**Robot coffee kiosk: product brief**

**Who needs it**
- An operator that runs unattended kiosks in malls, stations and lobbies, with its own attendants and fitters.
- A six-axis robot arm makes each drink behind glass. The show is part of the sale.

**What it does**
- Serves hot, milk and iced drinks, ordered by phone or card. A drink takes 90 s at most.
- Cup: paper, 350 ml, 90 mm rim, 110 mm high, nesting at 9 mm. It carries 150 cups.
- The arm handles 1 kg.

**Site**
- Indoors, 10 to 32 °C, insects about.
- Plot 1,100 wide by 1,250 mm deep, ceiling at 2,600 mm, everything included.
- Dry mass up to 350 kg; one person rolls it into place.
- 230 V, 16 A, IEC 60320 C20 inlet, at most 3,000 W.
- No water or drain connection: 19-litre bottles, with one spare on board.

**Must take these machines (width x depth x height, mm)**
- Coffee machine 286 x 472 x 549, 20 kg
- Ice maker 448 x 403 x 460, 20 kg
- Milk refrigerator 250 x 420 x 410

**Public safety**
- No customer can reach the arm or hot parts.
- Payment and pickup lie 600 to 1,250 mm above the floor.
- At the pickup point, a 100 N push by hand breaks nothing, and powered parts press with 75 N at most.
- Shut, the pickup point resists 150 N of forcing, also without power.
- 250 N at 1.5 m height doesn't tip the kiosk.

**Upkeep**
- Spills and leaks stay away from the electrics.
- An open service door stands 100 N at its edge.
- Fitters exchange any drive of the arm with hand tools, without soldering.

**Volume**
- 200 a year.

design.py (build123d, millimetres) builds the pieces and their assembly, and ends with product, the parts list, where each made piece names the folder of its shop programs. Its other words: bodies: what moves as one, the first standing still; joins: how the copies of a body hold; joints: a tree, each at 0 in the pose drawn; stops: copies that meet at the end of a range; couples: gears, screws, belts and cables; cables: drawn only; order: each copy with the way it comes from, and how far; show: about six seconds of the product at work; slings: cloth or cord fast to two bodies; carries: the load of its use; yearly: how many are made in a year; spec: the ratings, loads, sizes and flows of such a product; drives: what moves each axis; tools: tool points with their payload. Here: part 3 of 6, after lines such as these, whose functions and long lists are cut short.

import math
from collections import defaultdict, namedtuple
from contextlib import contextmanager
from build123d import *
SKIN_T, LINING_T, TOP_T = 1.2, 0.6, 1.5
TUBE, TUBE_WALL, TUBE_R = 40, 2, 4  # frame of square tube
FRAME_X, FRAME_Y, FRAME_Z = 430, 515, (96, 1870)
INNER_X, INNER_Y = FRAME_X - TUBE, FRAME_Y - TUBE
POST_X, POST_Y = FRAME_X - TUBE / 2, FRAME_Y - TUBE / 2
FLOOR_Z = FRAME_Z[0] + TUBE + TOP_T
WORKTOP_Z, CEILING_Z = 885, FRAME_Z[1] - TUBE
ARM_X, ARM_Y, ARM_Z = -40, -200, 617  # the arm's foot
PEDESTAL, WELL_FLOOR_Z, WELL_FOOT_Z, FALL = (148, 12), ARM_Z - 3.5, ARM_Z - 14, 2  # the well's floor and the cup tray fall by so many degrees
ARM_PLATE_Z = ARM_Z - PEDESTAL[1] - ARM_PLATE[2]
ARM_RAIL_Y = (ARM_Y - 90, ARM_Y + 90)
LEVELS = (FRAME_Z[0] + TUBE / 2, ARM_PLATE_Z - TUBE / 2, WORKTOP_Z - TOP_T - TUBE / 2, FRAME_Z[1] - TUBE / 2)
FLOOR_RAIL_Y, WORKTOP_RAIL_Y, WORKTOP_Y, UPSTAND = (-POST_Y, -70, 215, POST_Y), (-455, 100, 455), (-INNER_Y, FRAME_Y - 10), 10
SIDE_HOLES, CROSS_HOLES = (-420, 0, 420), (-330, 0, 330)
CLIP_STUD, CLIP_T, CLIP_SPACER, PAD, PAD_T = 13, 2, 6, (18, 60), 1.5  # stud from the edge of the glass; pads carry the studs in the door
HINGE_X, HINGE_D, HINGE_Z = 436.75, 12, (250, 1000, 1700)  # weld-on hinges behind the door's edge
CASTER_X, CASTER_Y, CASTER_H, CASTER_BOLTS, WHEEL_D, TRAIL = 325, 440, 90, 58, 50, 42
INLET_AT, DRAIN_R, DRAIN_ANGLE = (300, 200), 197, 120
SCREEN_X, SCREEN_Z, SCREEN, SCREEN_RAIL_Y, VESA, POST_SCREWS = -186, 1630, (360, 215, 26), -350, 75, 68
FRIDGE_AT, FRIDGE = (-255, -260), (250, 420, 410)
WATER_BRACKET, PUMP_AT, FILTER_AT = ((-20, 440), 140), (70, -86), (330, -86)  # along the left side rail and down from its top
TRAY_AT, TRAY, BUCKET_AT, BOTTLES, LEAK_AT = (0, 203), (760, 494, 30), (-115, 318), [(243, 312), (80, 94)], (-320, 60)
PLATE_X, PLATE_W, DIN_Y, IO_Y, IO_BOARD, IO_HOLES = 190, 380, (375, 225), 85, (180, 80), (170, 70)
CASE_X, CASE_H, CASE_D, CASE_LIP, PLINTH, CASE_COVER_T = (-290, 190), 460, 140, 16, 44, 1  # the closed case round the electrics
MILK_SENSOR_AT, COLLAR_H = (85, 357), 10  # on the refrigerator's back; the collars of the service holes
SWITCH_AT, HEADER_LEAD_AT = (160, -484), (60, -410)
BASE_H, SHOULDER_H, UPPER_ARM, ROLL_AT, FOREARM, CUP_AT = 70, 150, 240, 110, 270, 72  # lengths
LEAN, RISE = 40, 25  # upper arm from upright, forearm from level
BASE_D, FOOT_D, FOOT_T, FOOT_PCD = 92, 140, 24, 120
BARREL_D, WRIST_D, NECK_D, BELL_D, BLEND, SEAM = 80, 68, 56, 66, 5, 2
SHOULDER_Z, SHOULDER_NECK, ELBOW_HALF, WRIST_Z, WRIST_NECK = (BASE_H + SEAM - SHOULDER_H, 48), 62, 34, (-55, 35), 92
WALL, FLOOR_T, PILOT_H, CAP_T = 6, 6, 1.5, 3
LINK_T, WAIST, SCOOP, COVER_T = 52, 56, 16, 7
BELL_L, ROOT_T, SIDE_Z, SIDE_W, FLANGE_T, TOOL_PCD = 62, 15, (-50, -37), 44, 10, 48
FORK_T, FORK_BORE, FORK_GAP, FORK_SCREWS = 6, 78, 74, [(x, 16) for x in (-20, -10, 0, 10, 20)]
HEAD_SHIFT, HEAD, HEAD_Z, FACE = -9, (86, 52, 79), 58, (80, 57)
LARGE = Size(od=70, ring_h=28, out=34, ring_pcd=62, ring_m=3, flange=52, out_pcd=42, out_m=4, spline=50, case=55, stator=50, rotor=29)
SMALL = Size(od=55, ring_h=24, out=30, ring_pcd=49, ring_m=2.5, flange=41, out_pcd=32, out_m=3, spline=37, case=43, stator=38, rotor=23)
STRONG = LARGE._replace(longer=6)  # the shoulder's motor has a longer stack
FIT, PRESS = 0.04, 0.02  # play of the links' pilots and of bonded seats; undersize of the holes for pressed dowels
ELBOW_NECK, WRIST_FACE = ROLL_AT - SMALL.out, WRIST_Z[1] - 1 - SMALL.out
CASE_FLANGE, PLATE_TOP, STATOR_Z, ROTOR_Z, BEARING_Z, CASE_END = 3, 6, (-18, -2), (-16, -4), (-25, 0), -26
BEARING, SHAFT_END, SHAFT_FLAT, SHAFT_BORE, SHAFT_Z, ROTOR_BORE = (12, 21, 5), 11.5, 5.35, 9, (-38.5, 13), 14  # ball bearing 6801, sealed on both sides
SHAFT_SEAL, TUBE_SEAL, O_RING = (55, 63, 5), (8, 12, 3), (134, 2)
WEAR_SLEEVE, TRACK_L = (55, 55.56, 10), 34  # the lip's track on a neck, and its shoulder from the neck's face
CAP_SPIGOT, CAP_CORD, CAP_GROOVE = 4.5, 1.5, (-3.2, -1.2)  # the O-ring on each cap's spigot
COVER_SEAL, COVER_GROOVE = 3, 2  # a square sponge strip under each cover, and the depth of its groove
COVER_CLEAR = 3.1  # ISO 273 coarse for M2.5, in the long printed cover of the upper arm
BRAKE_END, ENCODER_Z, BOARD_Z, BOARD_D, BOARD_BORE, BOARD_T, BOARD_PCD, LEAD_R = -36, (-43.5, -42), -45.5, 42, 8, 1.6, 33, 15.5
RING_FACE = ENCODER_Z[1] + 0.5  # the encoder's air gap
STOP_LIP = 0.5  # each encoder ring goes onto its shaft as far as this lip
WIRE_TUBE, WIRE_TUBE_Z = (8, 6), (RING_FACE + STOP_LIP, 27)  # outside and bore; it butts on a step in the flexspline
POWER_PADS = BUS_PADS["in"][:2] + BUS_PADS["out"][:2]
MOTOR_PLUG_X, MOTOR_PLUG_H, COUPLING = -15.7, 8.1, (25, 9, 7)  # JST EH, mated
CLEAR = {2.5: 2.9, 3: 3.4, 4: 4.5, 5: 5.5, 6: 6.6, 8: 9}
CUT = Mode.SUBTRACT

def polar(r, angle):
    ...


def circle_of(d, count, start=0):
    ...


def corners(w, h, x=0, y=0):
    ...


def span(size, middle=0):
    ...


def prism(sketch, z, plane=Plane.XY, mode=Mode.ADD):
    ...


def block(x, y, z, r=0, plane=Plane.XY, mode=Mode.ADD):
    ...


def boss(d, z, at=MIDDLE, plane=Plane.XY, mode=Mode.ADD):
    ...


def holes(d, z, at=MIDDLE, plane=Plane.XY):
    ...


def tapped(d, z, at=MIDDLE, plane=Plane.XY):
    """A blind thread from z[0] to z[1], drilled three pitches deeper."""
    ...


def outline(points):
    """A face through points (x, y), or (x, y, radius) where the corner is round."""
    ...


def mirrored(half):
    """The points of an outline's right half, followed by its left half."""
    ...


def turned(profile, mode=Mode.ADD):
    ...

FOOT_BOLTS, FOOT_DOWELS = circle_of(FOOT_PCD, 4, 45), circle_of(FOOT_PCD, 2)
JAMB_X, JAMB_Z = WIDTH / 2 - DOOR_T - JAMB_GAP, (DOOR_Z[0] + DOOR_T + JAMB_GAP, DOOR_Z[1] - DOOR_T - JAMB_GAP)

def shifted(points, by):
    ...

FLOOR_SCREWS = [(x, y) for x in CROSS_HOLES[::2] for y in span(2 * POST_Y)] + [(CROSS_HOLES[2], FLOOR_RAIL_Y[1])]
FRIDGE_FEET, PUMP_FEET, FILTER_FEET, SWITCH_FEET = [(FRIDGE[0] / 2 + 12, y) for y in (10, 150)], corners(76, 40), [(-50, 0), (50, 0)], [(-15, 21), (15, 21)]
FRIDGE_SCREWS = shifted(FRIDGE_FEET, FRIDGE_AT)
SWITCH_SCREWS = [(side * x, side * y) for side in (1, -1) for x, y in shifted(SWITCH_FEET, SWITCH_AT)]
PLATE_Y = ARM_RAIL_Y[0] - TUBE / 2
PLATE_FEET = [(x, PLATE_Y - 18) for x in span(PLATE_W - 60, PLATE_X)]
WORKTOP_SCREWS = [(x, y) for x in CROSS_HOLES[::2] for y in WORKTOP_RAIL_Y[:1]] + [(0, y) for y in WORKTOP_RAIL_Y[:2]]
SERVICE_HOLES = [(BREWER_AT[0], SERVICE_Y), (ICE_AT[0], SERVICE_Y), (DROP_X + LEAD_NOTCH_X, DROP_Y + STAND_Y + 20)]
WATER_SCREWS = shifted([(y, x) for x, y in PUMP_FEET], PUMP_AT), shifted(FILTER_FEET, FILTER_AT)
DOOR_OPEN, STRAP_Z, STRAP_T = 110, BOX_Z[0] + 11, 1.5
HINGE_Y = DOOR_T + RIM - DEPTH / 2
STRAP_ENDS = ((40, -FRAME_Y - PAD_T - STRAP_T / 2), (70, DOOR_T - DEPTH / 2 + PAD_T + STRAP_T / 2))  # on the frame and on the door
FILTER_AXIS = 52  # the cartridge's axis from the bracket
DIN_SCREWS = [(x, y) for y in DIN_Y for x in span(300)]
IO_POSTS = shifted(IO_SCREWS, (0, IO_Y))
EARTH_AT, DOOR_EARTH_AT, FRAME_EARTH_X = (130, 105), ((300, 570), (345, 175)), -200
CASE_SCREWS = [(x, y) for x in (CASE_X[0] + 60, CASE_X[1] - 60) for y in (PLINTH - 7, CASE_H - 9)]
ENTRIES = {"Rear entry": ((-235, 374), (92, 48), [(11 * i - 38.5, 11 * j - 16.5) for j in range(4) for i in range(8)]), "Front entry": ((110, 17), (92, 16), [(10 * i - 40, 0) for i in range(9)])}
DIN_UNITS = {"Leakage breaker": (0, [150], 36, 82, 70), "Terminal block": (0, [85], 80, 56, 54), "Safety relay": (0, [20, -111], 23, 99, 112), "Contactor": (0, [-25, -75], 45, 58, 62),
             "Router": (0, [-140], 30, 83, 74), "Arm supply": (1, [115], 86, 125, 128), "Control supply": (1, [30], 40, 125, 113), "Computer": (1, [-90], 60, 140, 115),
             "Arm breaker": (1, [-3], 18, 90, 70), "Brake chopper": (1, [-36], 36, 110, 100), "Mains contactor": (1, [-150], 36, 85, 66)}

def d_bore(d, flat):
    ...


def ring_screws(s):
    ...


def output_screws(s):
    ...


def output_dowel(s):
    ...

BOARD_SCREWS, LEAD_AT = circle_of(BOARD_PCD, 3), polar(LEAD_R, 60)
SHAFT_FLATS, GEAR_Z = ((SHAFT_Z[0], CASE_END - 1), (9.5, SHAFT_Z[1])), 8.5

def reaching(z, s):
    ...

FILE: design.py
def flat_bore(z):
    prism(d_bore(SHAFT_END, SHAFT_FLAT), z, mode=CUT)


def circular_spline(s):
    """With the outer ring of the crossed roller bearing."""
    f, top = s.flange / 2 + 0.05, s.ring_h
    with BuildPart() as p:
        turned([(s.spline / 2 + 1, PLATE_TOP + 0.3), (s.spline / 2 + 1.3, PLATE_TOP), (s.od / 2, PLATE_TOP), (s.od / 2, top - 0.5), (s.od / 2 - 0.5, top), (f, top), (f, top - 1.5), (f + 1.5, top - 3), (f, top - 4.5), (f, 17.9),
                (s.spline / 2 + 0.1, 17.9), (s.spline / 2 + 0.1, 8), (s.spline / 2 + 1, 8)])
        holes(CLEAR[s.ring_m], (0, top), ring_screws(s))
    return p.part


def flexspline(s):
    """With the output flange, the inner ring of the crossed roller bearing."""
    f, top, (bore, way), stop = s.flange / 2, s.ring_h, (d / 2 for d in WIRE_TUBE), WIRE_TUBE_Z[1]
    with BuildPart() as p:
        turned([(s.spline / 2 - 0.6, GEAR_Z), (s.spline / 2, GEAR_Z), (s.spline / 2, 18), (f, 18), (f, top - 4.5), (f + 1.5, top - 3), (f, top - 1.5), (f, s.out - 0.3), (f - 0.3, s.out),
                (way + 1, s.out), (way, s.out - 1), (way, stop), (bore, stop), (bore, 18.3), (bore + 0.3, 18), (s.spline / 2 - 0.6, 18)])
        holes(s.out_m, (s.out - 8, s.out), output_screws(s))
        holes(3, (s.out - 4, s.out), output_dowel(s))
    return p.part


def wave_generator(s):
    """Its hub is pressed onto the ground journal until it seats all round on the front bearing's inner ring; the flat only drives."""
    seal, seated = (SHAFT_Z[1] + 0.2, SHAFT_Z[1] + 0.2 + TUBE_SEAL[2]), BEARING_Z[1] + BEARING[2]
    with BuildPart() as p:
        boss(s.spline - 1.3, (GEAR_Z, seal[1]))
        boss(15, (seated, GEAR_Z))
        turned([(0, seated), (BEARING[0] / 2 + 0.3, seated), (BEARING[0] / 2, seated + 0.3), (BEARING[0] / 2, SHAFT_FLATS[1][0] + 0.3), (0, SHAFT_FLATS[1][0] + 0.3)], CUT)
        prism(d_bore(BEARING[0], SHAFT_FLAT), (seated, seal[0]), mode=CUT)
        holes(TUBE_SEAL[1], seal)
    return p.part


def make_tube_seal():
    """Keeps the gear's grease out of the hollow shaft; its lip runs on the wire tube."""
    bore, outer, high = TUBE_SEAL
    with BuildPart() as p:
        turned([(outer / 2 + 0.05, 0), (outer / 2 + 0.05, high), (outer / 2 - 0.6, high), (outer / 2 - 0.6, 0.8), (bore / 2 + 0.9, 0.8), (bore / 2 + 0.5, 2.7), (bore / 2 - 0.2, 2.4), (bore / 2 + 0.3, 0)])
    return p.part


def face_seal(bore, outer):
    """It is 1 mm smaller than its seat, and its lip is bent back by a fifth of its height."""
    r, tip = (bore - 1) / 2, outer / 2
    with BuildPart() as p:
        turned([(r, 0), (tip, 0), (tip, 0.9), (r + 2.4, 0.9), (tip, 2.1), (tip - 0.3, 1.25 * SEAM), (r, 1.2)])
    return p.part


def make_shaft_seal():
    bore, outer, high = SHAFT_SEAL
    with BuildPart() as p:
        turned([(outer / 2 + 0.1, 0), (outer / 2 + 0.1, high), (outer / 2 - 1, high), (outer / 2 - 1, 1), (bore / 2 + 1.5, 1), (bore / 2 + 0.6, 4), (bore / 2 - 0.3, 3.5), (bore / 2 + 0.8, 0)])
    return p.part


def o_ring(bore, cord):
    with BuildPart() as p:
        Torus((bore + cord) / 2, cord / 2)
    return p.part


def make_brake():
    with BuildPart() as p:
        turned([(7.5, CASE_END), (20.5, CASE_END), (20.5, BRAKE_END), (7.5, BRAKE_END), (7.5, -30.6), (12.5, -30.6), (12.5, -28.4), (7.5, -28.4)])
        holes(CLEAR[2.5], (BRAKE_END, CASE_END), BOARD_SCREWS)
        holes(3.5, (BRAKE_END, CASE_END), [LEAD_AT])
    return p.part


def make_brake_disc():
    with BuildPart() as p:
        boss(24.4, (-30.5, -28.5))
        boss(14.4, (-35, SHAFT_FLATS[0][1]))
        flat_bore((BRAKE_END, CASE_END))
    return p.part


def make_motor_encoder_ring():
    with BuildPart() as p:
        boss(26, (RING_FACE, BRAKE_END - 0.5))
        boss(14.4, (BRAKE_END - 0.5, BRAKE_END + 0.5))
        holes(18, (RING_FACE, SHAFT_Z[0] - STOP_LIP))
        holes(SHAFT_BORE, (RING_FACE, SHAFT_Z[0]))
        flat_bore((SHAFT_Z[0], CASE_END))
    return p.part


def make_output_encoder_ring():
    with BuildPart() as p:
        boss(16, (RING_FACE, RING_FACE + 2))
        holes(WIRE_TUBE[1], (RING_FACE, WIRE_TUBE_Z[0]))
        holes(WIRE_TUBE[0], (WIRE_TUBE_Z[0], SHAFT_Z[0]))
    return p.part


def make_encoder_head():
    """Its two sets of coils read the two rings by induction, each at its own frequency and all the way round."""
    with BuildPart() as p:
        boss(BOARD_D - 2, ENCODER_Z)
        holes(BOARD_BORE, ENCODER_Z)
        holes(2.7, ENCODER_Z, BOARD_SCREWS)
        holes(3.5, ENCODER_Z, [LEAD_AT])
    return p.part


def make_bus_coupling():
    length, wide, high = COUPLING
    with BuildPart() as p:
        block((-length / 2, 3), span(wide), (0, high), 1)
        block((3, length / 2), span(high), (0, high), 1)
    return p.part


def make_driver_board():
    with BuildPart() as p:
        boss(BOARD_D, (0, BOARD_T))
        holes(BOARD_BORE, (0, BOARD_T))
        holes(2.7, (0, BOARD_T), BOARD_SCREWS)
        holes(3.5, (0, BOARD_T), [(LEAD_AT[0], -LEAD_AT[1])])
        holes(1.75, (0, BOARD_T), POWER_PADS)  # plated, for the thick cores
    return p.part


# ================================================================ links
NECK = Plane((0, 0, 0), x_dir=(0, 0, -1), z_dir=(1, 0, 0))  # the axis of a neck, seen from its face


def seat(s, face, depth, plane=Plane.XY):
    """The bore that centres a cartridge, with its lead-in."""
    revolve(plane * (Plane.XZ * outline([(0, face), (s.case / 2 + 0.5, face), (s.case / 2, face - 0.5), (s.case / 2, face - depth), (0, face - depth)])), Axis(plane.origin, plane.z_dir), mode=CUT)


def output_face(s, z, thick, plane=Plane.XY, lead=14):
    """Where a link sits on a reducer's flange at z: pilot, screw holes, dowel hole and the way for the lead."""
    holes(s.flange + FIT, (z - PILOT_H, z), plane=plane)
    holes(CLEAR[s.out_m], (z, z + thick), output_screws(s), plane)
    holes(3, (z, z + thick), output_dowel(s), plane)
    if lead:
        holes(lead, (z, z + thick), plane=plane)


def tee(barrel, z, neck, reach):
    """A barrel along z and a neck along x, blended into each other."""
    with BuildPart() as p:
        boss(barrel, z, plane=Plane.XY.rotated((0, 0, 180)))
        boss(neck, (0, reach), plane=NECK)
        fillet(p.edges().filter_by(GeomType.BSPLINE), BLEND)
    return p.part


def sleeve_seat(reach):
    """The end of a neck, milled round in one set-up with its bore, and the shoulder that the wear sleeve is pressed against."""
    r = (WEAR_SLEEVE[0] + PRESS) / 2
    revolve(NECK * (Plane.XZ * outline([(r, reach), (r, reach - TRACK_L), (NECK_D, reach - TRACK_L), (NECK_D, reach)])), Axis.X, mode=CUT)


def cap_mouth(d, face, plane=Plane.XY):
    """The lead-in for a cap's O-ring, in a face that looks along the plane's z."""
    r = d / 2 - WALL
    revolve(plane * (Plane.XZ * outline([(0, face), (r + 0.5, face), (r, face - 0.5), (0, face - 0.5)])), Axis.Z, mode=CUT)


FROM_BELOW = Plane.XY.rotated((180, 0, 0))
RING_STEP = (O_RING[0] / 2 + 0.25, 0.8 * O_RING[1])  # the O-ring that keeps spills out from under the foot is squeezed by a fifth
BASE = [(BASE_D / 2 - WALL, 0), (RING_STEP[0], 0), RING_STEP, (FOOT_D / 2, RING_STEP[1]), (FOOT_D / 2, FOOT_T - 1), (FOOT_D / 2 - 1, FOOT_T), (BASE_D / 2, FOOT_T, 6), (BASE_D / 2, BASE_H - 1), (BASE_D / 2 - 1, BASE_H), (LARGE.case / 2 + 0.5, BASE_H),
        (LARGE.case / 2, BASE_H - 0.5), (LARGE.case / 2, BASE_H - 11), (BASE_D / 2 - WALL, BASE_H - 11)]


def make_base():
    with BuildPart() as p:
        turned(BASE)
        holes(LARGE.ring_m, (BASE_H - 12, BASE_H), ring_screws(LARGE))
        tapped(8, (0, 16), FOOT_BOLTS)  # blind, so that nothing passes the O-ring
        holes(6, (0, 10), FOOT_DOWELS)
    return p.part


def cap_screws(d):
    return circle_of(d - WALL, 3, 60)


SHOULDER_FLOOR = BASE_H + LARGE.out - SHOULDER_H
SKIRT = LARGE.od + 2


def make_shoulder():
    low, high = SHOULDER_Z
    with BuildPart() as p:
        add(tee(BASE_D, SHOULDER_Z, BARREL_D, SHOULDER_NECK))
        holes(SKIRT, (low, SHOULDER_FLOOR - PILOT_H))
        holes(BASE_D - 2 * WALL, (SHOULDER_FLOOR + FLOOR_T, high))
        output_face(LARGE, SHOULDER_FLOOR, FLOOR_T)
        seat(LARGE, SHOULDER_NECK, SHOULDER_NECK - 20, NECK)
        tapped(LARGE.ring_m, (SHOULDER_NECK, SHOULDER_NECK - 9), ring_screws(LARGE), NECK)
        tapped(2.5, (high, high - 7), cap_screws(BASE_D))
        cap_mouth(BASE_D, high)
    return p.part


def make_elbow():
    with BuildPart() as p:
        add(tee(BARREL_D, span(2 * ELBOW_HALF), NECK_D, ELBOW_NECK))
        holes(BARREL_D - 2 * WALL, (-ELBOW_HALF, ELBOW_HALF - 11))
        seat(LARGE, ELBOW_HALF, 12)
        holes(LARGE.ring_m, (ELBOW_HALF - 12, ELBOW_HALF), ring_screws(LARGE))
        seat(SMALL, ELBOW_NECK, ELBOW_NECK - 20, NECK)
        tapped(SMALL.ring_m, (ELBOW_NECK, ELBOW_NECK - 8), ring_screws(SMALL), NECK)
        tapped(2.5, (-ELBOW_HALF, 7 - ELBOW_HALF), cap_screws(BARREL_D))
        cap_mouth(BARREL_D, ELBOW_HALF, FROM_BELOW)
        sleeve_seat(ELBOW_NECK)
    return p.part


WRIST_FLOOR, WRIST_LEAD, WRIST_WAY, HEAD_SCREW_Z = 31, 15, 12, -2


def make_wrist():
    low, high = WRIST_Z
    with BuildPart() as p:
        add(tee(WRIST_D, WRIST_Z, NECK_D, WRIST_NECK))
        holes(SMALL.od + 2, (WRIST_FACE, high))
        holes(WRIST_D - 2 * WALL, (low, WRIST_FACE - 12))
        seat(SMALL, WRIST_FACE, 13)
        holes(SMALL.ring_m, (WRIST_FACE - 13, WRIST_FACE), ring_screws(SMALL))
        seat(SMALL, WRIST_NECK, WRIST_NECK - WRIST_FLOOR, NECK)
        holes(WRIST_WAY, (20, WRIST_FLOOR + 1), [(WRIST_LEAD, 0)], NECK)
        tapped(SMALL.ring_m, (WRIST_NECK, WRIST_NECK - 8), ring_screws(SMALL), NECK)
        tapped(2.5, (low, low + 7), cap_screws(WRIST_D))
        cap_mouth(WRIST_D, -low, FROM_BELOW)
        sleeve_seat(WRIST_NECK)
        holes(5, (15, WRIST_D), [(0, HEAD_SCREW_Z)], Plane.XZ)
    return p.part


def groove_root(d):
    """The O-ring between this radius and the housing's bore is squeezed by a fifth."""
    return d / 2 - WALL - 0.8 * CAP_CORD


def cap_profile(d):
    r, spigot, hollow = d / 2, d / 2 - WALL - 0.1, groove_root(d) - 1
    return [(0, CAP_T + 1), (spigot - 8, CAP_T + 1), (hollow, 0), (hollow, -CAP_SPIGOT), (spigot - 0.3, -CAP_SPIGOT), (spigot, 0.3 - CAP_SPIGOT), (spigot, 0), (r, 0), (r, CAP_T - 0.5), (r - 0.5, CAP_T),
            (spigot, CAP_T), (spigot - 7, CAP_T + 3, 12), (0, CAP_T + 3)]


def cap(d):
    low, high = CAP_GROOVE
    with BuildPart() as p:
        turned(cap_profile(d))
        turned([(groove_root(d), low), (d / 2, low), (d / 2, high), (groove_root(d), high)], CUT)
        holes(CLEAR[2.5], (0, CAP_T + 1), cap_screws(d))
    return p.part


def make_shoulder_cap():
    return cap(BASE_D)


def make_elbow_cap():
    return cap(BARREL_D)


def make_wrist_cap():
    return cap(WRIST_D)


def dog_bone(inset=0):
    """Two bosses and the hollow arcs that touch both."""
    r, half = BARREL_D / 2, UPPER_ARM / 2
    arc = (half ** 2 + (WAIST / 2) ** 2 - r ** 2) / (BARREL_D - WAIST)
    x, y = (v * (r - inset) / (r + arc) for v in (half, arc + WAIST / 2))
    with BuildSketch() as s:
        with BuildLine():
            for side in (1, -1):
                ThreePointArc((x, side * y), (half, side * (WAIST / 2 - inset)), (UPPER_ARM - x, side * y))
            ThreePointArc((x, y), (inset - r, 0), (x, -y))
            ThreePointArc((UPPER_ARM - x, y), (UPPER_ARM + r - inset, 0), (UPPER_ARM - x, -y))
        make_face()
    return s.sketch


def scoop():
    start = BARREL_D / 2 + 3
    with BuildSketch() as s:
        with BuildLine():
            ThreePointArc((start, 0), (UPPER_ARM / 2, SCOOP), (UPPER_ARM - start, 0))
            Line((start, 0), (UPPER_ARM - start, 0))
        make_face()
    return s.sketch


LINK_FLOOR = LARGE.out - SEAM
LINK_ENDS = (Plane.XY, Plane.XY.shift_origin((UPPER_ARM, 0, 0)))

SCREW_INSET, SEAL_INSET, ROOM_INSET = 3.3, 5.5, 9.5  # from the upper arm's outline: the cover's screws lie outside its seal
COVER_SCREWS = [(x, side * y) for side in (-1, 1) for u, y in (polar(BARREL_D / 2 - SCREW_INSET, 130), (72, 26.7)) for x in (u, UPPER_ARM - u)]
END_ROOM, WAIST_ROOM = BARREL_D - 2 * ROOM_INSET, WAIST - 2 * ROOM_INSET


def upper_arm_track(grow):
    """The inner edge of the cover's seal, or a line so much further out."""
    return dog_bone(SEAL_INSET + COVER_SEAL - grow)


def seal_band(track, z, plane=Plane.XY, mode=Mode.ADD):
    prism(track(COVER_SEAL) - track(0), z, plane, mode)


def cover_seal(track):
    """The cover squeezes it by a third, and then lies on the link."""
    with BuildPart() as p:
        seal_band(track, (-COVER_GROOVE, COVER_SEAL - COVER_GROOVE))
    return p.part


def make_upper_arm():
    with BuildPart() as p:
        prism(dog_bone(), (0, LINK_T))
        prism(scoop(), span(BARREL_D), Plane.XZ, CUT)
        for end in LINK_ENDS:
            holes(SKIRT, (0, LINK_FLOOR - PILOT_H), plane=end)
            holes(END_ROOM, (LINK_FLOOR + FLOOR_T, LINK_T), plane=end)
            output_face(LARGE, LINK_FLOOR, FLOOR_T, end)
        block((20, UPPER_ARM - 20), span(WAIST_ROOM), (LINK_FLOOR + FLOOR_T, LINK_T), mode=CUT)  # way for the lead
        block((46, UPPER_ARM - 46), span(WAIST_ROOM), (SCOOP + 4, LINK_T), 10, mode=CUT)
        seal_band(upper_arm_track, (LINK_T - COVER_GROOVE, LINK_T), mode=CUT)
        tapped(2.5, (LINK_T, LINK_T - 7), COVER_SCREWS)
    return p.part


def make_upper_arm_cover():
    with BuildPart() as p:
        prism(dog_bone(), (0, COVER_T))
        fillet(p.edges().group_by(Axis.Z)[-1], COVER_T - 1)
        prism(dog_bone(ROOM_INSET), (0, COVER_T - 2.5), mode=CUT)
        holes(COVER_CLEAR, (0, COVER_T), COVER_SCREWS)
        holes(5.4, (3, COVER_T), COVER_SCREWS)
    return p.part


def bell_bore():
    """The inside of a skirt over a small joint, from its mouth to the reducer's flange at z = 0, with the seat of its seal."""
    r, deep = SHAFT_SEAL[1] / 2, SHAFT_SEAL[2]
    return [(r + 0.3, -BELL_L), (r, 0.3 - BELL_L), (r, deep - BELL_L), (SMALL.od / 2 + 1, deep - BELL_L), (SMALL.od / 2 + 1, -PILOT_H)]


PITCH_AT, ROOT_BACK, CROSS_AT, CROSS_WAY = FOREARM - ROLL_AT, -12, 7.5, 11
PITCH_FACE = Plane((PITCH_AT, 0, 0), x_dir=(1, 0, 0), z_dir=(0, 0, -1))
TEST_PORT = Plane((-40, *polar(BELL_D / 2, 30)), x_dir=(1, 0, 0), z_dir=(0, *polar(1, 30)))  # for the arm's leak test; its plug is bonded in with thread sealant
SIDE_ROOM, SIDE_WAY = 44, 12  # over the flange screws, and for the lead
DOME_SCREWS = shifted([polar(29.5, angle) for angle in (-45, 45)], (PITCH_AT, 0))
SIDE_SCREWS = [(x, y) for x in (4, 61, PITCH_AT - 42) for y in (-14, 14)] + DOME_SCREWS


def forearm_track(grow):
    """The inner edge of the cover's seal, or a line so much further out."""
    wall = 1 + grow
    with BuildSketch() as s:
        with Locations((PITCH_AT, 0)):
            Circle(SIDE_ROOM / 2 + wall)
        SlotCenterPoint(((CROSS_AT + PITCH_AT) / 2, 0), (PITCH_AT, 0), SIDE_WAY + 2 * wall)
        fillet([v for v in s.vertices() if PITCH_AT / 2 < v.X < PITCH_AT and abs(v.Y) > 1], 8 - grow)
    return s.sketch


def side_outline():
    r = WRIST_D / 2
    with BuildSketch() as s:
        with Locations((PITCH_AT, 0)):
            Circle(r)
        with Locations((ROOT_BACK, 0)):
            Rectangle(PITCH_AT - ROOT_BACK, SIDE_W, align=(Align.MIN, Align.CENTER))
        fillet([v for v in s.vertices() if ROOT_BACK < v.X < PITCH_AT and abs(abs(v.Y) - SIDE_W / 2) < 0.01], 90)
    return s.sketch


def root_outline():
    """The bell, and the two tangents that run from it to the side arm."""
    r, knee, half = BELL_D / 2, -SIDE_Z[1] - 2.5, SIDE_W / 2
    x, y = polar(r, math.degrees(math.atan2(half, knee) + math.acos(r / math.hypot(knee, half))))
    with BuildSketch() as s:
        with BuildLine():
            ThreePointArc((x, y), (-r, 0), (x, -y))
            Polyline((x, -y), (knee, -half), (-SIDE_Z[0], -half), (-SIDE_Z[0], half), (knee, half), (x, y))
        make_face()
        fillet(s.vertices().filter_by_position(Axis.X, knee - 0.1, knee + 0.1), 10)
    return s.sketch


def make_forearm():
    face, outer = WRIST_Z[1] - 1, -SIDE_Z[0]
    with BuildPart() as p:
        boss(BELL_D, (-BELL_L, ROOT_BACK), plane=NECK)
        prism(root_outline(), (ROOT_BACK, ROOT_T), NECK)
        prism(side_outline(), SIDE_Z)
        boss(48, (face - PILOT_H, -SIDE_Z[1]), plane=PITCH_FACE)
        revolve(NECK * (Plane.XZ * outline([(0, -BELL_L), *bell_bore(), (0, -PILOT_H)])), Axis.X, mode=CUT)
        output_face(SMALL, 0, ROOT_T, NECK, lead=0)
        output_face(SMALL, face, FLOOR_T, PITCH_FACE)
        holes(20, (0, ROOT_T - 2), plane=NECK)  # way for the lead
        holes(CROSS_WAY, (-outer, 0), [(CROSS_AT, 0)])
        holes(SIDE_ROOM, (face + FLOOR_T, outer), plane=PITCH_FACE)
        block((CROSS_AT - SIDE_WAY / 2, PITCH_AT), span(SIDE_WAY), (-outer, FLOOR_T - outer + 2), 5.9, mode=CUT)
        seal_band(forearm_track, (-outer, COVER_GROOVE - outer), mode=CUT)
        tapped(3, (-outer, 7 - outer), SIDE_SCREWS)
        holes(3, (-6, 1), plane=TEST_PORT)
    return p.part


def make_forearm_cover():
    with BuildPart() as p:
        prism(side_outline(), (0, 3))
        fillet(p.edges().group_by(Axis.Z)[-1], 2)
        revolve(Pos(PITCH_AT, 0) * (Plane.XZ * outline([(0, 2), (30, 2), (30, 3), (20, 6, 16), (0, 6)])), Axis((PITCH_AT, 0, 0), (0, 0, 1)))
        holes(40, (0, 3.5), [(PITCH_AT, 0)])
        holes(CLEAR[3], (0, 3), SIDE_SCREWS)
        holes(6.4, (3, 6), DOME_SCREWS)
    return p.part


TOOL_SCREWS, TOOL_PIN = circle_of(TOOL_PCD, 4, 45), [(0, TOOL_PCD / 2)]
FLANGE = [(0, 0), (0, FLANGE_T), (BELL_D / 2 - 2, FLANGE_T), (BELL_D / 2, FLANGE_T - 2), (BELL_D / 2, -BELL_L), *bell_bore(), ((SMALL.flange + FIT) / 2, -PILOT_H), ((SMALL.flange + FIT) / 2, 0)]


def make_tool_flange():
    with BuildPart() as p:
        turned(FLANGE)
        holes(CLEAR[SMALL.out_m], (0, FLANGE_T), output_screws(SMALL))
        holes(6, (FLOOR_T, FLANGE_T), output_screws(SMALL))
        holes(3, (0, FLANGE_T), output_dowel(SMALL))
        holes(4, (-PILOT_H, FLANGE_T), TOOL_SCREWS)
        holes(3 - PRESS, (-PILOT_H, FLANGE_T), TOOL_PIN)
    return p.part


CLAMP_T, LEDGE_Y, LEDGE_END = 8, (-FORK_T / 2 - 7, -FORK_T / 2), 23


def make_fork_clamp():
    with BuildPart() as p:
        boss(60, (0, CLAMP_T))
        block(span(52), LEDGE_Y, (CLAMP_T, LEDGE_END), 2)
        holes(CLEAR[4], (0, CLAMP_T), TOOL_SCREWS)
        holes(3, (0, CLAMP_T), TOOL_PIN)
        holes(3, (-LEDGE_Y[1], -LEDGE_Y[0]), FORK_SCREWS, Plane.XZ)
    return p.part


def make_cup_fork():
    outer = FORK_BORE + 18
    with BuildPart() as p:
        prism(outline(mirrored([(26, CLAMP_T + 0.5, 2), (26, 26, 20), (42, CUP_AT - 22)])), (0, FORK_T))
        boss(outer, (0, FORK_T), [(0, CUP_AT)])
        holes(FORK_BORE, (0, FORK_T), [(0, CUP_AT)])
        block(span(FORK_GAP), (CUP_AT, CUP_AT + outer), (0, FORK_T), mode=CUT)
        block(span(outer), (CUP_AT + 27, CUP_AT + outer), (0, FORK_T), mode=CUT)
        holes(CLEAR[3], (0, FORK_T), FORK_SCREWS)
    return p.part


# ---- the mascot on the wrist: x along the barrel from its screw, z up from the wrist's axis, the face toward -y
HEAD_X = HEAD_SCREW_Z - HEAD_SHIFT
HEAD_MIDDLE = HEAD_Z + HEAD[2] / 2
NECK_X, HEAD_KEY, KEY_PLAY = 2, (14, 18, 2), 0.4  # the neck's axis from the screw; the key that clocks the head


def head_key(play=0, mode=Mode.ADD):
    wide, deep, high = (size + play for size in HEAD_KEY)
    block(span(wide, NECK_X), span(deep), (HEAD_Z, HEAD_Z + high), mode=mode)


def make_neck():
    with BuildPart() as p:
        boss(28, (20, HEAD_Z), [(NECK_X, 0)])
        block((12, 36), span(12), (HEAD_Z - 12, HEAD_Z - 0.5), 4)  # the little hand
        boss(7, (30, 58), [(0, HEAD_Z - 4)], Plane.YZ)
        head_key()
        holes(WRIST_D, (-40, 40), plane=Plane.YZ)
        holes(CLEAR[5], (0, HEAD_Z + HEAD_KEY[2]))
    return p.part


def face_outline(grow=0):
    w, h = FACE[0] / 2 + grow, FACE[1] / 2 + grow
    return outline(mirrored([(w - 4, HEAD_MIDDLE - h, 19 + grow), (w + 1, HEAD_MIDDLE + h, 21 + grow)]))


def make_head():
    w, d, h = HEAD
    with BuildPart() as p:
        block(span(w, HEAD_X), span(h, HEAD_MIDDLE), span(d), 24, Plane.XZ)
        fillet(p.faces().sort_by(Axis.Y)[-1].edges(), 18)
        fillet(p.faces().sort_by(Axis.Y)[0].edges(), 2)
        block(span(w - 20, HEAD_X), span(h - 20, HEAD_MIDDLE), (10 - d / 2, d / 2), 16, Plane.XZ, CUT)
        prism(Pos(HEAD_X, 0) * face_outline(0.2), (d / 2 - 2, d / 2), Plane.XZ, CUT)
        head_key(KEY_PLAY, CUT)
        holes(CLEAR[5], (HEAD_Z, HEAD_MIDDLE))
        block(span(32.4, HEAD_X), span(12.4), (HEAD_MIDDLE, HEAD_Z + h), 6, mode=CUT)
    return p.part


def make_visor():
    with BuildPart() as p:
        prism(face_outline(), (0, 5))
        fillet(p.edges().group_by(Axis.Z)[-1], 2.5)
        with BuildSketch(Plane.XY.offset(4)):
            with Locations((-21, HEAD_MIDDLE - 6), (21, HEAD_MIDDLE - 6)):  # the eyes
                SlotArc(Edge.make_circle(10, start_angle=20, end_angle=160), 3.5)
        extrude(amount=1, mode=CUT)
    return p.part


def make_crest():
    with BuildPart() as p:
        block(span(32), span(12), (-9, 1), 5.8)
        fillet(p.edges().group_by(Axis.Z)[-1], 0.8)
    return p.part


# ================================================================ assembly, in the order in which it is done
places, bodies, joins, joints, couples, drives, stops, cables = defaultdict(list), {"frame": []}, [], [], [], [], [], []
benches, riveting, couplings = [[]], [], []
FRAME_TUBES = ("Hinge post", "Lock post", "Side rail", "Cross rail", "Arm rail", "Screen rail")
UP, DOWN, LEFT, RIGHT, FRONT, REAR = (0, 0, 1), (0, 0, -1), (-1, 0, 0), (1, 0, 0), (0, -1, 0), (0, 1, 0)
FLIP, HALF_TURN = Rot(180, 0, 0), Rot(0, 0, 180)


def frame(origin, x, z):
    return Plane(origin, x_dir=x, z_dir=z).location


def point(where, *at):
    return [round(v, 3) for v in (where * Pos(*at)).position]


def way(where, direction=UP):
    return [round(v, 6) + 0 for v in (where * Pos(*direction)).position - where.position]


def scaled(direction, length):
    return [round(v * length, 3) for v in direction]


def spread(where, points, z=0, turn=Location()):
    return [where * Pos(x, y, z) * turn for x, y in points]


def place(piece, where, body="frame"):
    places[piece].append(where)
    name = f"{piece}-{len(places[piece])}"
    bodies.setdefault(body, []).append(name)
    return name


def step(names, *moves, **words):
    """moves: (direction, length) of each straight move, from the place outward."""
    how = {"path": [scaled(*m) for m in moves]} if len(moves) > 1 else {"from": list(moves[0][0]), "travel": moves[0][1]} if moves else {}
    benches[-1].append({"put": list(names), **how, **words})


def put(piece, where, *moves, body="frame", on=(), by=None):
    """Places one copy or a list of them, and joins each to the copies in "on"."""
    names = [place(piece, w, body) for w in (where if isinstance(where, list) else [where])]
    step(names, *moves)
    joins.extend([name, other, by] for name in names for other in ([on] if isinstance(on, str) else on))
    return names if isinstance(where, list) else names[0]


def screws(piece, wheres, body="frame", travel=None):
    """Fasteners that all come along their own axis."""
    return put(piece, wheres, (way(wheres[0]), travel or (float(piece.rpartition("x")[2]) + 6 if "x" in piece else 20)), body=body)


@contextmanager
def group(name, *moves, **words):
    benches.append([])
    yield
    steps = benches.pop()
    benches[-1].append({"group": name, "steps": steps})
    step(["@" + name], *moves, **words)


def hinge(name, on, where, axis=UP, **words):
    joints.append({"name": name, "type": "hinge", "on": on, "moves": name, "at": point(where, 0, 0, 0), "axis": way(where, axis), **words})


def frame_screws(wheres, grip, piece="Button screw M4x12", travel=None):
    """Screws into the frame's tubes; their rivet nuts are set as soon as the frame is coated."""
    nuts = [where * Pos(0, 0, -grip) for where in wheres]
    names = [place("Rivet nut", at) for at in nuts]
    riveting.append({"put": names, "from": way(nuts[0]), "travel": 14})
    for name, at in zip(names, nuts):
        on_wall = lambda tube_at: abs(max(map(abs, point(tube_at.inverse() * at, 0, 0, 0)[:2])) - TUBE / 2) < 0.01
        joins.append([name, next(f"{kind}-{k}" for kind in FRAME_TUBES for k, tube_at in enumerate(places[kind], 1) if on_wall(tube_at)), "crimp"])
    screws(piece, wheres, travel=travel)


def stud_pad(where, carrier, body="frame", stud="Clinch stud M4x15"):
    """A stud pressed into a pad, which is then spot-welded on."""
    with group(f"stud pad {len(places['Stud pad']) + 1}", (way(where), 60)):
        pad = put("Stud pad", where, body=body, on=carrier, by="weld")
        put(stud, where, (way(where, DOWN), 30), body=body, on=pad, by="press")


def earth_lug(where, body="frame"):
    """Toothed washer, lug and nut on a stud; gives the last two points of the earth wire."""
    for piece, z in (("Earth lock washer", 0), ("Earth lug", 0.5), ("Nut M4", 1.3)):
        screws(piece, [where * Pos(0, 0, PAD_T + z)], body)
    return [point(where, x, 0, PAD_T + 2.7) for x in (45, 16)]


WORLD = Location()
SIDES = (WORLD, HALF_TURN)  # the front door and the right side, and the same turned round
OUT = 1200  # clear of the cabinet

# ---- frame
hinge_posts = put("Hinge post", [side * Pos(POST_X, -POST_Y) for side in SIDES])
lock_posts = put("Lock post", [side * Pos(-POST_X, -POST_Y) for side in SIDES], (UP, 100))
side_rails = []
for k, side in enumerate(SIDES):
    rails = [side * frame((POST_X, 0, z), RIGHT, FRONT) for z in LEVELS]
    side_rails.append(put("Side rail", rails, (way(side, RIGHT), 60), on=[hinge_posts[k], lock_posts[1 - k]], by="weld"))


def across(y, z):
    return frame((0, y, z), REAR, RIGHT)


end_rails = [put("Cross rail", [across(y, z) for z in LEVELS[::3]], ((0, math.copysign(1, y), 0), 60), on=[hinge_posts[k], lock_posts[k]], by="weld") for k, y in enumerate(span(2 * POST_Y))]
for piece, ys, level in (("Cross rail", FLOOR_RAIL_Y[1:-1], 0), ("Arm rail", ARM_RAIL_Y, 1), ("Cross rail", WORKTOP_RAIL_Y, 2), ("Screen rail", [SCREEN_RAIL_Y], 3)):
    put(piece, [across(y, LEVELS[level]) for y in ys], (UP, 60), (FRONT, OUT), on=[rails[level] for rails in side_rails], by="weld")
ARM = Pos(ARM_X, ARM_Y, ARM_Z)
UNDER_ARM = Pos(ARM_X, ARM_Y, ARM_PLATE_Z)
arm_plate = put("Arm plate", UNDER_ARM, (UP, 20), (FRONT, OUT), on=["Arm rail-1", "Arm rail-2"], by="weld")
CASTERS = corners(2 * CASTER_X, 2 * CASTER_Y)
for x, y in CASTERS:
    put("Caster plate", Pos(x, y, CASTER_H), (DOWN, 40), on=[end_rails[y > 0][0], side_rails[x < 0][0]], by="weld")
for side, hinge_post in zip(SIDES, hinge_posts):
    put("Hinge pin", [side * Pos(HINGE_X, HINGE_Y, z) for z in HINGE_Z], (way(side, RIGHT), 30), on=hinge_post, by="weld")
jambs = []
for side, hinge_post, lock_post, rails in zip(SIDES, hinge_posts, lock_posts, end_rails):
    face = side * frame((0, -FRAME_Y, 0), RIGHT, FRONT)
    jambs.append([put("Hinge jamb", face, (way(face), 20), on=hinge_post, by="weld"), put("Lock jamb", face, (way(face), 20), on=lock_post, by="weld"),
                  *[put("Jamb end", face * Pos(0, z) * turn, (way(face), 20), on=rail, by="weld") for z, turn, rail in zip(JAMB_Z, SIDES, rails)]])
for k, y in enumerate(ARM_RAIL_Y, 1):
    put("Cable hanger", Pos(0, y, LEVELS[1] - TUBE / 2), (DOWN, 20), on=f"Arm rail-{k}", by="weld")
ON_SILL = lambda side, x: side * frame((x, -FRAME_Y, STRAP_Z), RIGHT, FRONT)
LYING = Rot(0, 0, 90)
for side, rails in zip(SIDES, end_rails):
    stud_pad(ON_SILL(side, STRAP_ENDS[0][0]) * LYING, rails[0])
FRAME_EARTH = frame((FRAME_EARTH_X, ARM_RAIL_Y[0] + TUBE / 2, LEVELS[1]), RIGHT, REAR)
stud_pad(FRAME_EARTH * LYING, "Arm rail-1")
welded = len(benches[0])
earths = {"frame": earth_lug(FRAME_EARTH)}
TIE_X, TIE_Z, FAN_TIE = 404, ((FLOOR_Z + 47, 530), (600, 280)), (384, (880, 1160))  # where the leads are tied to the post and to the door: front, rear, and for the exhaust fan
for side, hinge_post, heights in zip(SIDES, hinge_posts, (TIE_Z[0][:1], (TIE_Z[1][0], FAN_TIE[1][0], 1300, 1720))):
    put("Tie mount", [side * frame((TIE_X, -FRAME_Y, z), RIGHT, FRONT) for z in heights], (way(side, FRONT), 20), on=hinge_post, by="glue")

for k, (x, y) in enumerate(CASTERS, 1):
    caster = Pos(x, y) * Rot(0, 0, (50, 0, 0, 0)[k - 1])
    axle = caster * Pos(TRAIL, 0, WHEEL_D / 2) * Rot(90, 0, 0)
    step([place("Caster top", Pos(x, y)), place("Caster body", caster, f"swivel {k}"), place("Caster wheel", axle, f"wheel {k}")], (DOWN, 40))
    hinge(f"swivel {k}", "frame", caster * Pos(0, 0, 76))
    hinge(f"wheel {k}", f"swivel {k}", axle)
    for bolt in corners(CASTER_BOLTS, CASTER_BOLTS):
        put("Nut M6", Pos(x, y) * Pos(*bolt, CASTER_H - 4) * FLIP, ((math.copysign(1, bolt[0]), 0, 0), 20), ((0, math.copysign(1, y), 0), 200))
    screws("Cap screw M6x16", spread(Pos(x, y), corners(CASTER_BOLTS, CASTER_BOLTS), FRAME_Z[0]), travel=70)

# ---- lower compartment
FLOOR = Pos(0, 0, FLOOR_Z)
with group("floor", (UP, 5), (FRONT, OUT)):
    floor = put("Floor", FLOOR * Pos(0, 0, -TOP_T))
    put("Clinch nut M4", spread(FLOOR, FRIDGE_SCREWS + SWITCH_SCREWS, -TOP_T, FLIP), (DOWN, 10), on=floor, by="press")
    put("Clinch stud M4x15", spread(FLOOR, PLATE_FEET, -TOP_T), (DOWN, 20), on=floor, by="press")
frame_screws(spread(FLOOR, FLOOR_SCREWS), TOP_T)
PANEL = frame((PLATE_X, PLATE_Y, FLOOR_Z), RIGHT, FRONT)
PANEL_FACE = PANEL * Pos(0, 0, TOP_T)
ENTRY_AT = {name: PANEL * Pos(*ENTRIES[name][0], z) * turn for name, z, turn in (("Rear entry", 0, Rot(0, 180, 0)), ("Front entry", CASE_D, WORLD))}
with group("electrics", (UP, 15), (FRONT, 500)):
    panel = put("Electrical plate", PANEL)
    put("Clinch nut M4", spread(PANEL, DIN_SCREWS, 0, FLIP), (REAR, 10), on=panel, by="press")
    for k, inward in enumerate((UP, DOWN)):
        put("Clinch nut M4", spread(PANEL, CASE_SCREWS[k::2], CASE_D - TOP_T, FLIP), (REAR, 10), (inward, 30), (FRONT, 40), on=panel, by="press")
    for name, where in ENTRY_AT.items():
        put(name, where, (way(where), 10), on=panel, by="press")
    put("Board standoff", spread(PANEL, IO_POSTS), (REAR, 20), on=panel, by="press")
    din_rails = put("DIN rail", spread(PANEL_FACE, [(0, y) for y in DIN_Y]), (FRONT, 20))
    screws("Button screw M4x8", spread(PANEL_FACE, DIN_SCREWS, 1))
    put("Clinch stud M4x15", PANEL * Pos(*EARTH_AT), (REAR, 20), on=panel, by="press")
    earths["plate"] = earth_lug(PANEL * Pos(*EARTH_AT))
    for name, (row, xs, *_) in DIN_UNITS.items():
        put(name, spread(PANEL_FACE, [(x, DIN_Y[row]) for x in xs]), (FRONT, 140), on=din_rails[row], by="snap")
    put("IO board", PANEL * Pos(0, IO_Y, 10), (FRONT, 140))
    screws("Button screw M3x6", spread(PANEL, IO_POSTS, 10 + BOARD_T))
frame_screws(spread(PANEL_FACE, [(x, LEVELS[1] - FLOOR_Z) for x in span(PLATE_W - 60)]), TOP_T)
put("Nut M4", spread(FLOOR, PLATE_FEET, TOP_T), (UP, 65), (FRONT, 250))
put("Electrical cover", PANEL, (FRONT, 250))
screws("Button screw M4x8", spread(PANEL, CASE_SCREWS, CASE_D + CASE_COVER_T))
MILK_SENSOR = FLOOR * Pos(*FRIDGE_AT) * frame((MILK_SENSOR_AT[0], FRIDGE[1] / 2, MILK_SENSOR_AT[1]), RIGHT, REAR)
step([place("Refrigerator", FLOOR * Pos(*FRIDGE_AT)), place("Milk sensor", MILK_SENSOR)], (UP, 4), (FRONT, 600))
screws("Button screw M4x8", spread(FLOOR, FRIDGE_SCREWS, 3))
for side in SIDES:
    put("Door switch", side * FLOOR * Pos(*SWITCH_AT), (UP, 5), (way(side, FRONT), 100))
screws("Cap screw M4x16", spread(FLOOR, SWITCH_SCREWS, 10))
WATER_WALL = frame((-INNER_X, 0, LEVELS[1] + TUBE / 2), REAR, RIGHT)
WATER_FACE = WATER_WALL * Pos(0, 0, TOP_T)
PUMP, FILTER = WATER_FACE * Pos(*PUMP_AT) * LYING, WATER_FACE * Pos(*FILTER_AT)
with group("water bracket", (RIGHT, 100), (REAR, 600)):
    water_bracket = put("Water bracket", WATER_WALL)
    put("Clinch nut M4", spread(WATER_WALL, sum(WATER_SCREWS, []), 0, FLIP), (LEFT, 10), on=water_bracket, by="press")
    put("Water pump", PUMP, (RIGHT, 20))
    screws("Button screw M4x10", spread(PUMP, PUMP_FEET, 6))
    step([place("Filter head", FILTER), place("Water filter", FILTER * Pos(0, -30, FILTER_AXIS) * Rot(-90, 0, 0))], (RIGHT, 20))
    screws("Button screw M4x8", spread(FILTER, FILTER_FEET, 4))
frame_screws([Pos(-POST_X, y, LEVELS[1] + TUBE / 2 + TOP_T) for y in SIDE_HOLES[1:]], TOP_T)
IN_TRAY = FLOOR * Pos(0, 0, 1)
with group("leak tray", (UP, 26), (REAR, 600)):
    tray = put("Leak tray", FLOOR * Pos(*TRAY_AT), on=floor, by="rests")
    for side in SIDES:
        put("Tray end", FLOOR * Pos(*TRAY_AT) * side * frame((TRAY[0] / 2 - 1, 0, 0), REAR, RIGHT), (way(side, RIGHT), 10), on=tray, by="weld")  # TIG
    put("Leak sensor", IN_TRAY * Pos(*LEAK_AT), (UP, 40), on=tray, by="glue")

# ---- worktop and well
TOP = Pos(0, 0, WORKTOP_Z)
WELL_FLOOR = Pos(ARM_X, ARM_Y, WELL_FLOOR_Z) * Rot(0, 0, DRAIN_ANGLE) * Rot(0, FALL, 0)
DRAIN = WELL_FLOOR * Pos(DRAIN_R, 0)
with group("worktop", (UP, 320), (FRONT, OUT)):
    worktop = put("Worktop", TOP * Pos(0, 0, -TOP_T))
    wall = put("Well wall", Pos(ARM_X, ARM_Y, WELL_FOOT_Z) * Rot(0, 0, -90), (DOWN, 20), on=worktop, by="weld")  # TIG
    well_floor = put("Well floor", WELL_FLOOR, (DOWN, 40), on=wall, by="weld")
    put("Pedestal", ARM * Pos(0, 0, -PEDESTAL[1]), (DOWN, 20), on=well_floor, by="weld")
    put("Drain", DRAIN, (way(DRAIN, DOWN), 20), on=well_floor, by="weld")
frame_screws(spread(TOP, WORKTOP_SCREWS), TOP_T)
put("Large grommet", TOP * Pos(*SERVICE_HOLES[2]), (UP, 10), on=worktop, by="press")
put("Service collar", spread(TOP, SERVICE_HOLES[:2]), (UP, 10), on=worktop, by="press")
put("Dowel 6x30", spread(UNDER_ARM, FOOT_DOWELS), (UP, 300), on=arm_plate, by="press")

# ---- the arm's frames
SHOULDER = ARM * Pos(0, 0, SHOULDER_H)
TO_NECK = NECK.location
J1 = ARM * Pos(0, 0, BASE_H)
J2 = SHOULDER * TO_NECK * Pos(0, 0, SHOULDER_NECK)
UPPER = frame(point(J2, 0, 0, SEAM), (0, *polar(1, 90 + LEAN)), RIGHT)
ELBOW = frame(point(UPPER, UPPER_ARM, 0, -SEAM - ELBOW_HALF), (0, *polar(1, RISE)), RIGHT)
J3 = ELBOW * Pos(0, 0, ELBOW_HALF)
J4 = ELBOW * TO_NECK * Pos(0, 0, ELBOW_NECK)
ROLL = ELBOW * Pos(ROLL_AT, 0, 0)
WRIST = frame(point(ROLL, PITCH_AT, 0, 0), REAR, LEFT)
J5 = WRIST * Pos(0, 0, WRIST_FACE)
J6 = WRIST * TO_NECK * Pos(0, 0, WRIST_NECK)
TOOL = J6 * HALF_TURN * Pos(0, 0, SMALL.out)
MASCOT = Pos(*point(WRIST, 0, 0, HEAD_SCREW_Z))

# The ranges are the arm's own; in the kiosk the controller also keeps it clear of the well, the walls and the machines.
# name: size, the case's frame (turned so that its plugs lie free) and body, the output's frame and body, ratio, rated and peak torque, speed, range, angle as drawn
AXES = {"J1": (LARGE, J1, "frame", J1, "shoulder", 100, 22, 36, 90, 170, 0),
        "J2": (STRONG, J2, "shoulder", UPPER * Pos(0, 0, -SEAM), "upper arm", 100, 34, 42, 90, 110, LEAN),
        "J3": (LARGE, J3, "elbow", UPPER * Pos(UPPER_ARM, 0, -SEAM), "upper arm", 100, 22, 36, 90, 140, RISE - 90 - LEAN),
        "J4": (SMALL, J4 * Rot(0, 0, 120), "elbow", J4, "forearm", 80, 5, 13, 150, 170, 0),
        "J5": (SMALL, J5 * Rot(0, 0, 60), "wrist", ROLL * PITCH_FACE.location * Pos(0, 0, WRIST_FACE), "forearm", 80, 5, 13, 150, 115, RISE),
        "J6": (SMALL, J6 * Rot(0, 0, 60), "wrist", J6 * HALF_TURN, "tool", 50, 3, 8, 180, 180, 0)}
LINKS = ["frame", "shoulder", "upper arm", "elbow", "forearm", "wrist", "tool"]


def cartridge(axis):
    """Builds one joint's drive on the bench, and screws it into its housing. All screws of the arm are set with threadlocker."""
    s, at, fixed, out, moving, ratio, rated, peak, speed, swing, angle = AXES[axis]
    size, rotor, k = "Small" if s is SMALL else "Large", f"{axis} rotor", int(axis[1])
    gearing, motor = "Flange" if axis == "J6" else size, "Shoulder" if s.longer else size
    shaft_piece, tube_piece = ("Shoulder rotor shaft", "Shoulder wire tube") if s.longer else ("Rotor shaft", "Wire tube")
    back = at * Pos(0, 0, -s.longer)
    ahead, behind = way(at), way(at, DOWN)
    with group(f"{axis} cartridge", (ahead, 90)):
        case = put(f"{motor} motor case", at, body=fixed)
        stator = put(f"{motor} stator", at, (ahead, 35), body=fixed, on=case, by="glue")
        with group(f"{axis} shaft", (ahead, 56)):
            shaft = put(shaft_piece, at, body=rotor)
            magnets = put(f"{motor} rotor", at, (behind, 48), body=rotor, on=shaft, by="glue")
            put("Tube bush", back * Pos(0, 0, SHAFT_Z[0]), (behind, 10), body=rotor, on=shaft, by="press")
            races = []
            for z, side in zip(reaching(BEARING_Z, s), (behind, ahead)):
                inner, outer = place("Bearing inner ring", at * Pos(0, 0, z), rotor), place("Bearing outer ring", at * Pos(0, 0, z), fixed)
                step([inner, outer], (side, 25))
                joins.append([inner, shaft, "press"])
                races.append(outer)
        front = put(f"{size} front plate", at, (ahead, 20), body=fixed)
        joins.extend([[races[0], case, "press"], [races[1], front, "press"]])
        disc = place("Brake disc", back, rotor)
        step([place("Brake", back, fixed), disc], (behind, 20))
        put("Motor encoder ring", back, (behind, 10), body=rotor, on=shaft, by="glue")
        wave = put(f"{gearing} wave generator", at, (ahead, 20), body=rotor, on=shaft, by="press")
        put("Tube seal", at * Pos(0, 0, SHAFT_Z[1] + 0.2), (ahead, 10), body=rotor, on=wave, by="press")
        with group(f"{axis} reducer", (ahead, 20)):  # the dowel is pressed in first, with an anvil under the output flange, so that no bearing takes the force
            flex = place(f"{gearing} flexspline", out, moving)
            step([place(f"{gearing} circular spline", at, fixed), flex])
            put("Dowel 3x8", spread(out, output_dowel(s), s.out - 4), (ahead, 10), body=moving, on=flex, by="press")
        joins.append([disc, shaft, "glue"])  # retaining compound on the flat
        wire_tube = put(tube_piece, out, (behind, 85), body=moving, on=flex, by="glue")
        put("Output encoder ring", out * Pos(0, 0, -s.longer), (behind, 10), body=moving, on=wire_tube, by="glue")
        put("Board spacer", spread(back, BOARD_SCREWS, ENCODER_Z[1]), (behind, 15), body=fixed)
        put("Encoder head", back, (behind, 10), body=fixed)
        put("Head spacer", spread(back, BOARD_SCREWS, BOARD_Z), (behind, 10), body=fixed)
        put("Driver board", back * Pos(0, 0, BOARD_Z) * FLIP, (behind, 10), body=fixed)
        screws("Cap screw M2.5x25", spread(back, BOARD_SCREWS, BOARD_Z - BOARD_T, FLIP), fixed)
    screws("Cap screw M2.5x30" if s is SMALL else "Cap screw M3x35", spread(at, ring_screws(s), s.ring_h), fixed)
    if s is not SMALL:
        put("Large face seal", at, (ahead, 45), body=fixed, on=case, by="press")
    joints.append({"name": axis, "type": "hinge", "on": LINKS[k - 1], "moves": LINKS[k], "at": point(at, 0, 0, s.ring_h - 3), "axis": ahead, "range": [-swing - angle, swing - angle]})
    hinge(rotor, fixed, at * Pos(0, 0, -10))
    couples.append({"follows": rotor, "drive": axis, "ratio": -ratio if moving == LINKS[k] else ratio, "between": [wave, flex], "unit": True})
    drives.append({"joint": axis, "by": [stator, magnets], "rated": rated, "peak": peak, "speed": speed, "brake": True})


def output_bolts(axis, piece, floor):
    s, _, _, out, moving = AXES[axis][:5]
    screws(piece, spread(out, output_screws(s), s.out + floor), moving)


def coupling(where, carrier, body, travel=20, *onward):
    """The plug and socket between two joints, in a self-adhesive clip under a cover; adds to couplings its two ends and the points from which the wires come to them."""
    put("Bus coupling", where, (way(where), travel), *onward, body=body, on=carrier, by="glue")
    couplings.append([[point(where, side * x, 0, COUPLING[2] / 2) for x in (COUPLING[0] / 2 + 10, COUPLING[0] / 2 - 1)] for side in (-1, 1)])


def close(piece, where, d, body, clip):
    with group(piece.lower(), (way(where), 20)):
        lid = put(piece, where, body=body)
        put(f"{piece} seal", where * Pos(0, 0, sum(CAP_GROOVE) / 2), (way(where, DOWN), 10), body=body, on=lid, by="press")
        coupling(where * Pos(0, 0, CAP_T + 1) * FLIP * clip, lid, body)
    screws("Button screw M2.5x8", spread(where, cap_screws(d), CAP_T), body)


def sleeved(piece, where, neck, body):
    housing = put(piece, where, body=body)
    put("Wear sleeve", neck * Pos(0, 0, -TRACK_L), (way(neck), 40), body=body, on=housing, by="press")


def bell(piece, where, mouth, body):
    with group(f"{body} with seal", (way(mouth), 90)):
        link = put(piece, where, body=body)
        put("Shaft seal", mouth * Pos(0, 0, -BELL_L), (way(mouth, DOWN), 10), body=body, on=link, by="press")
    return link
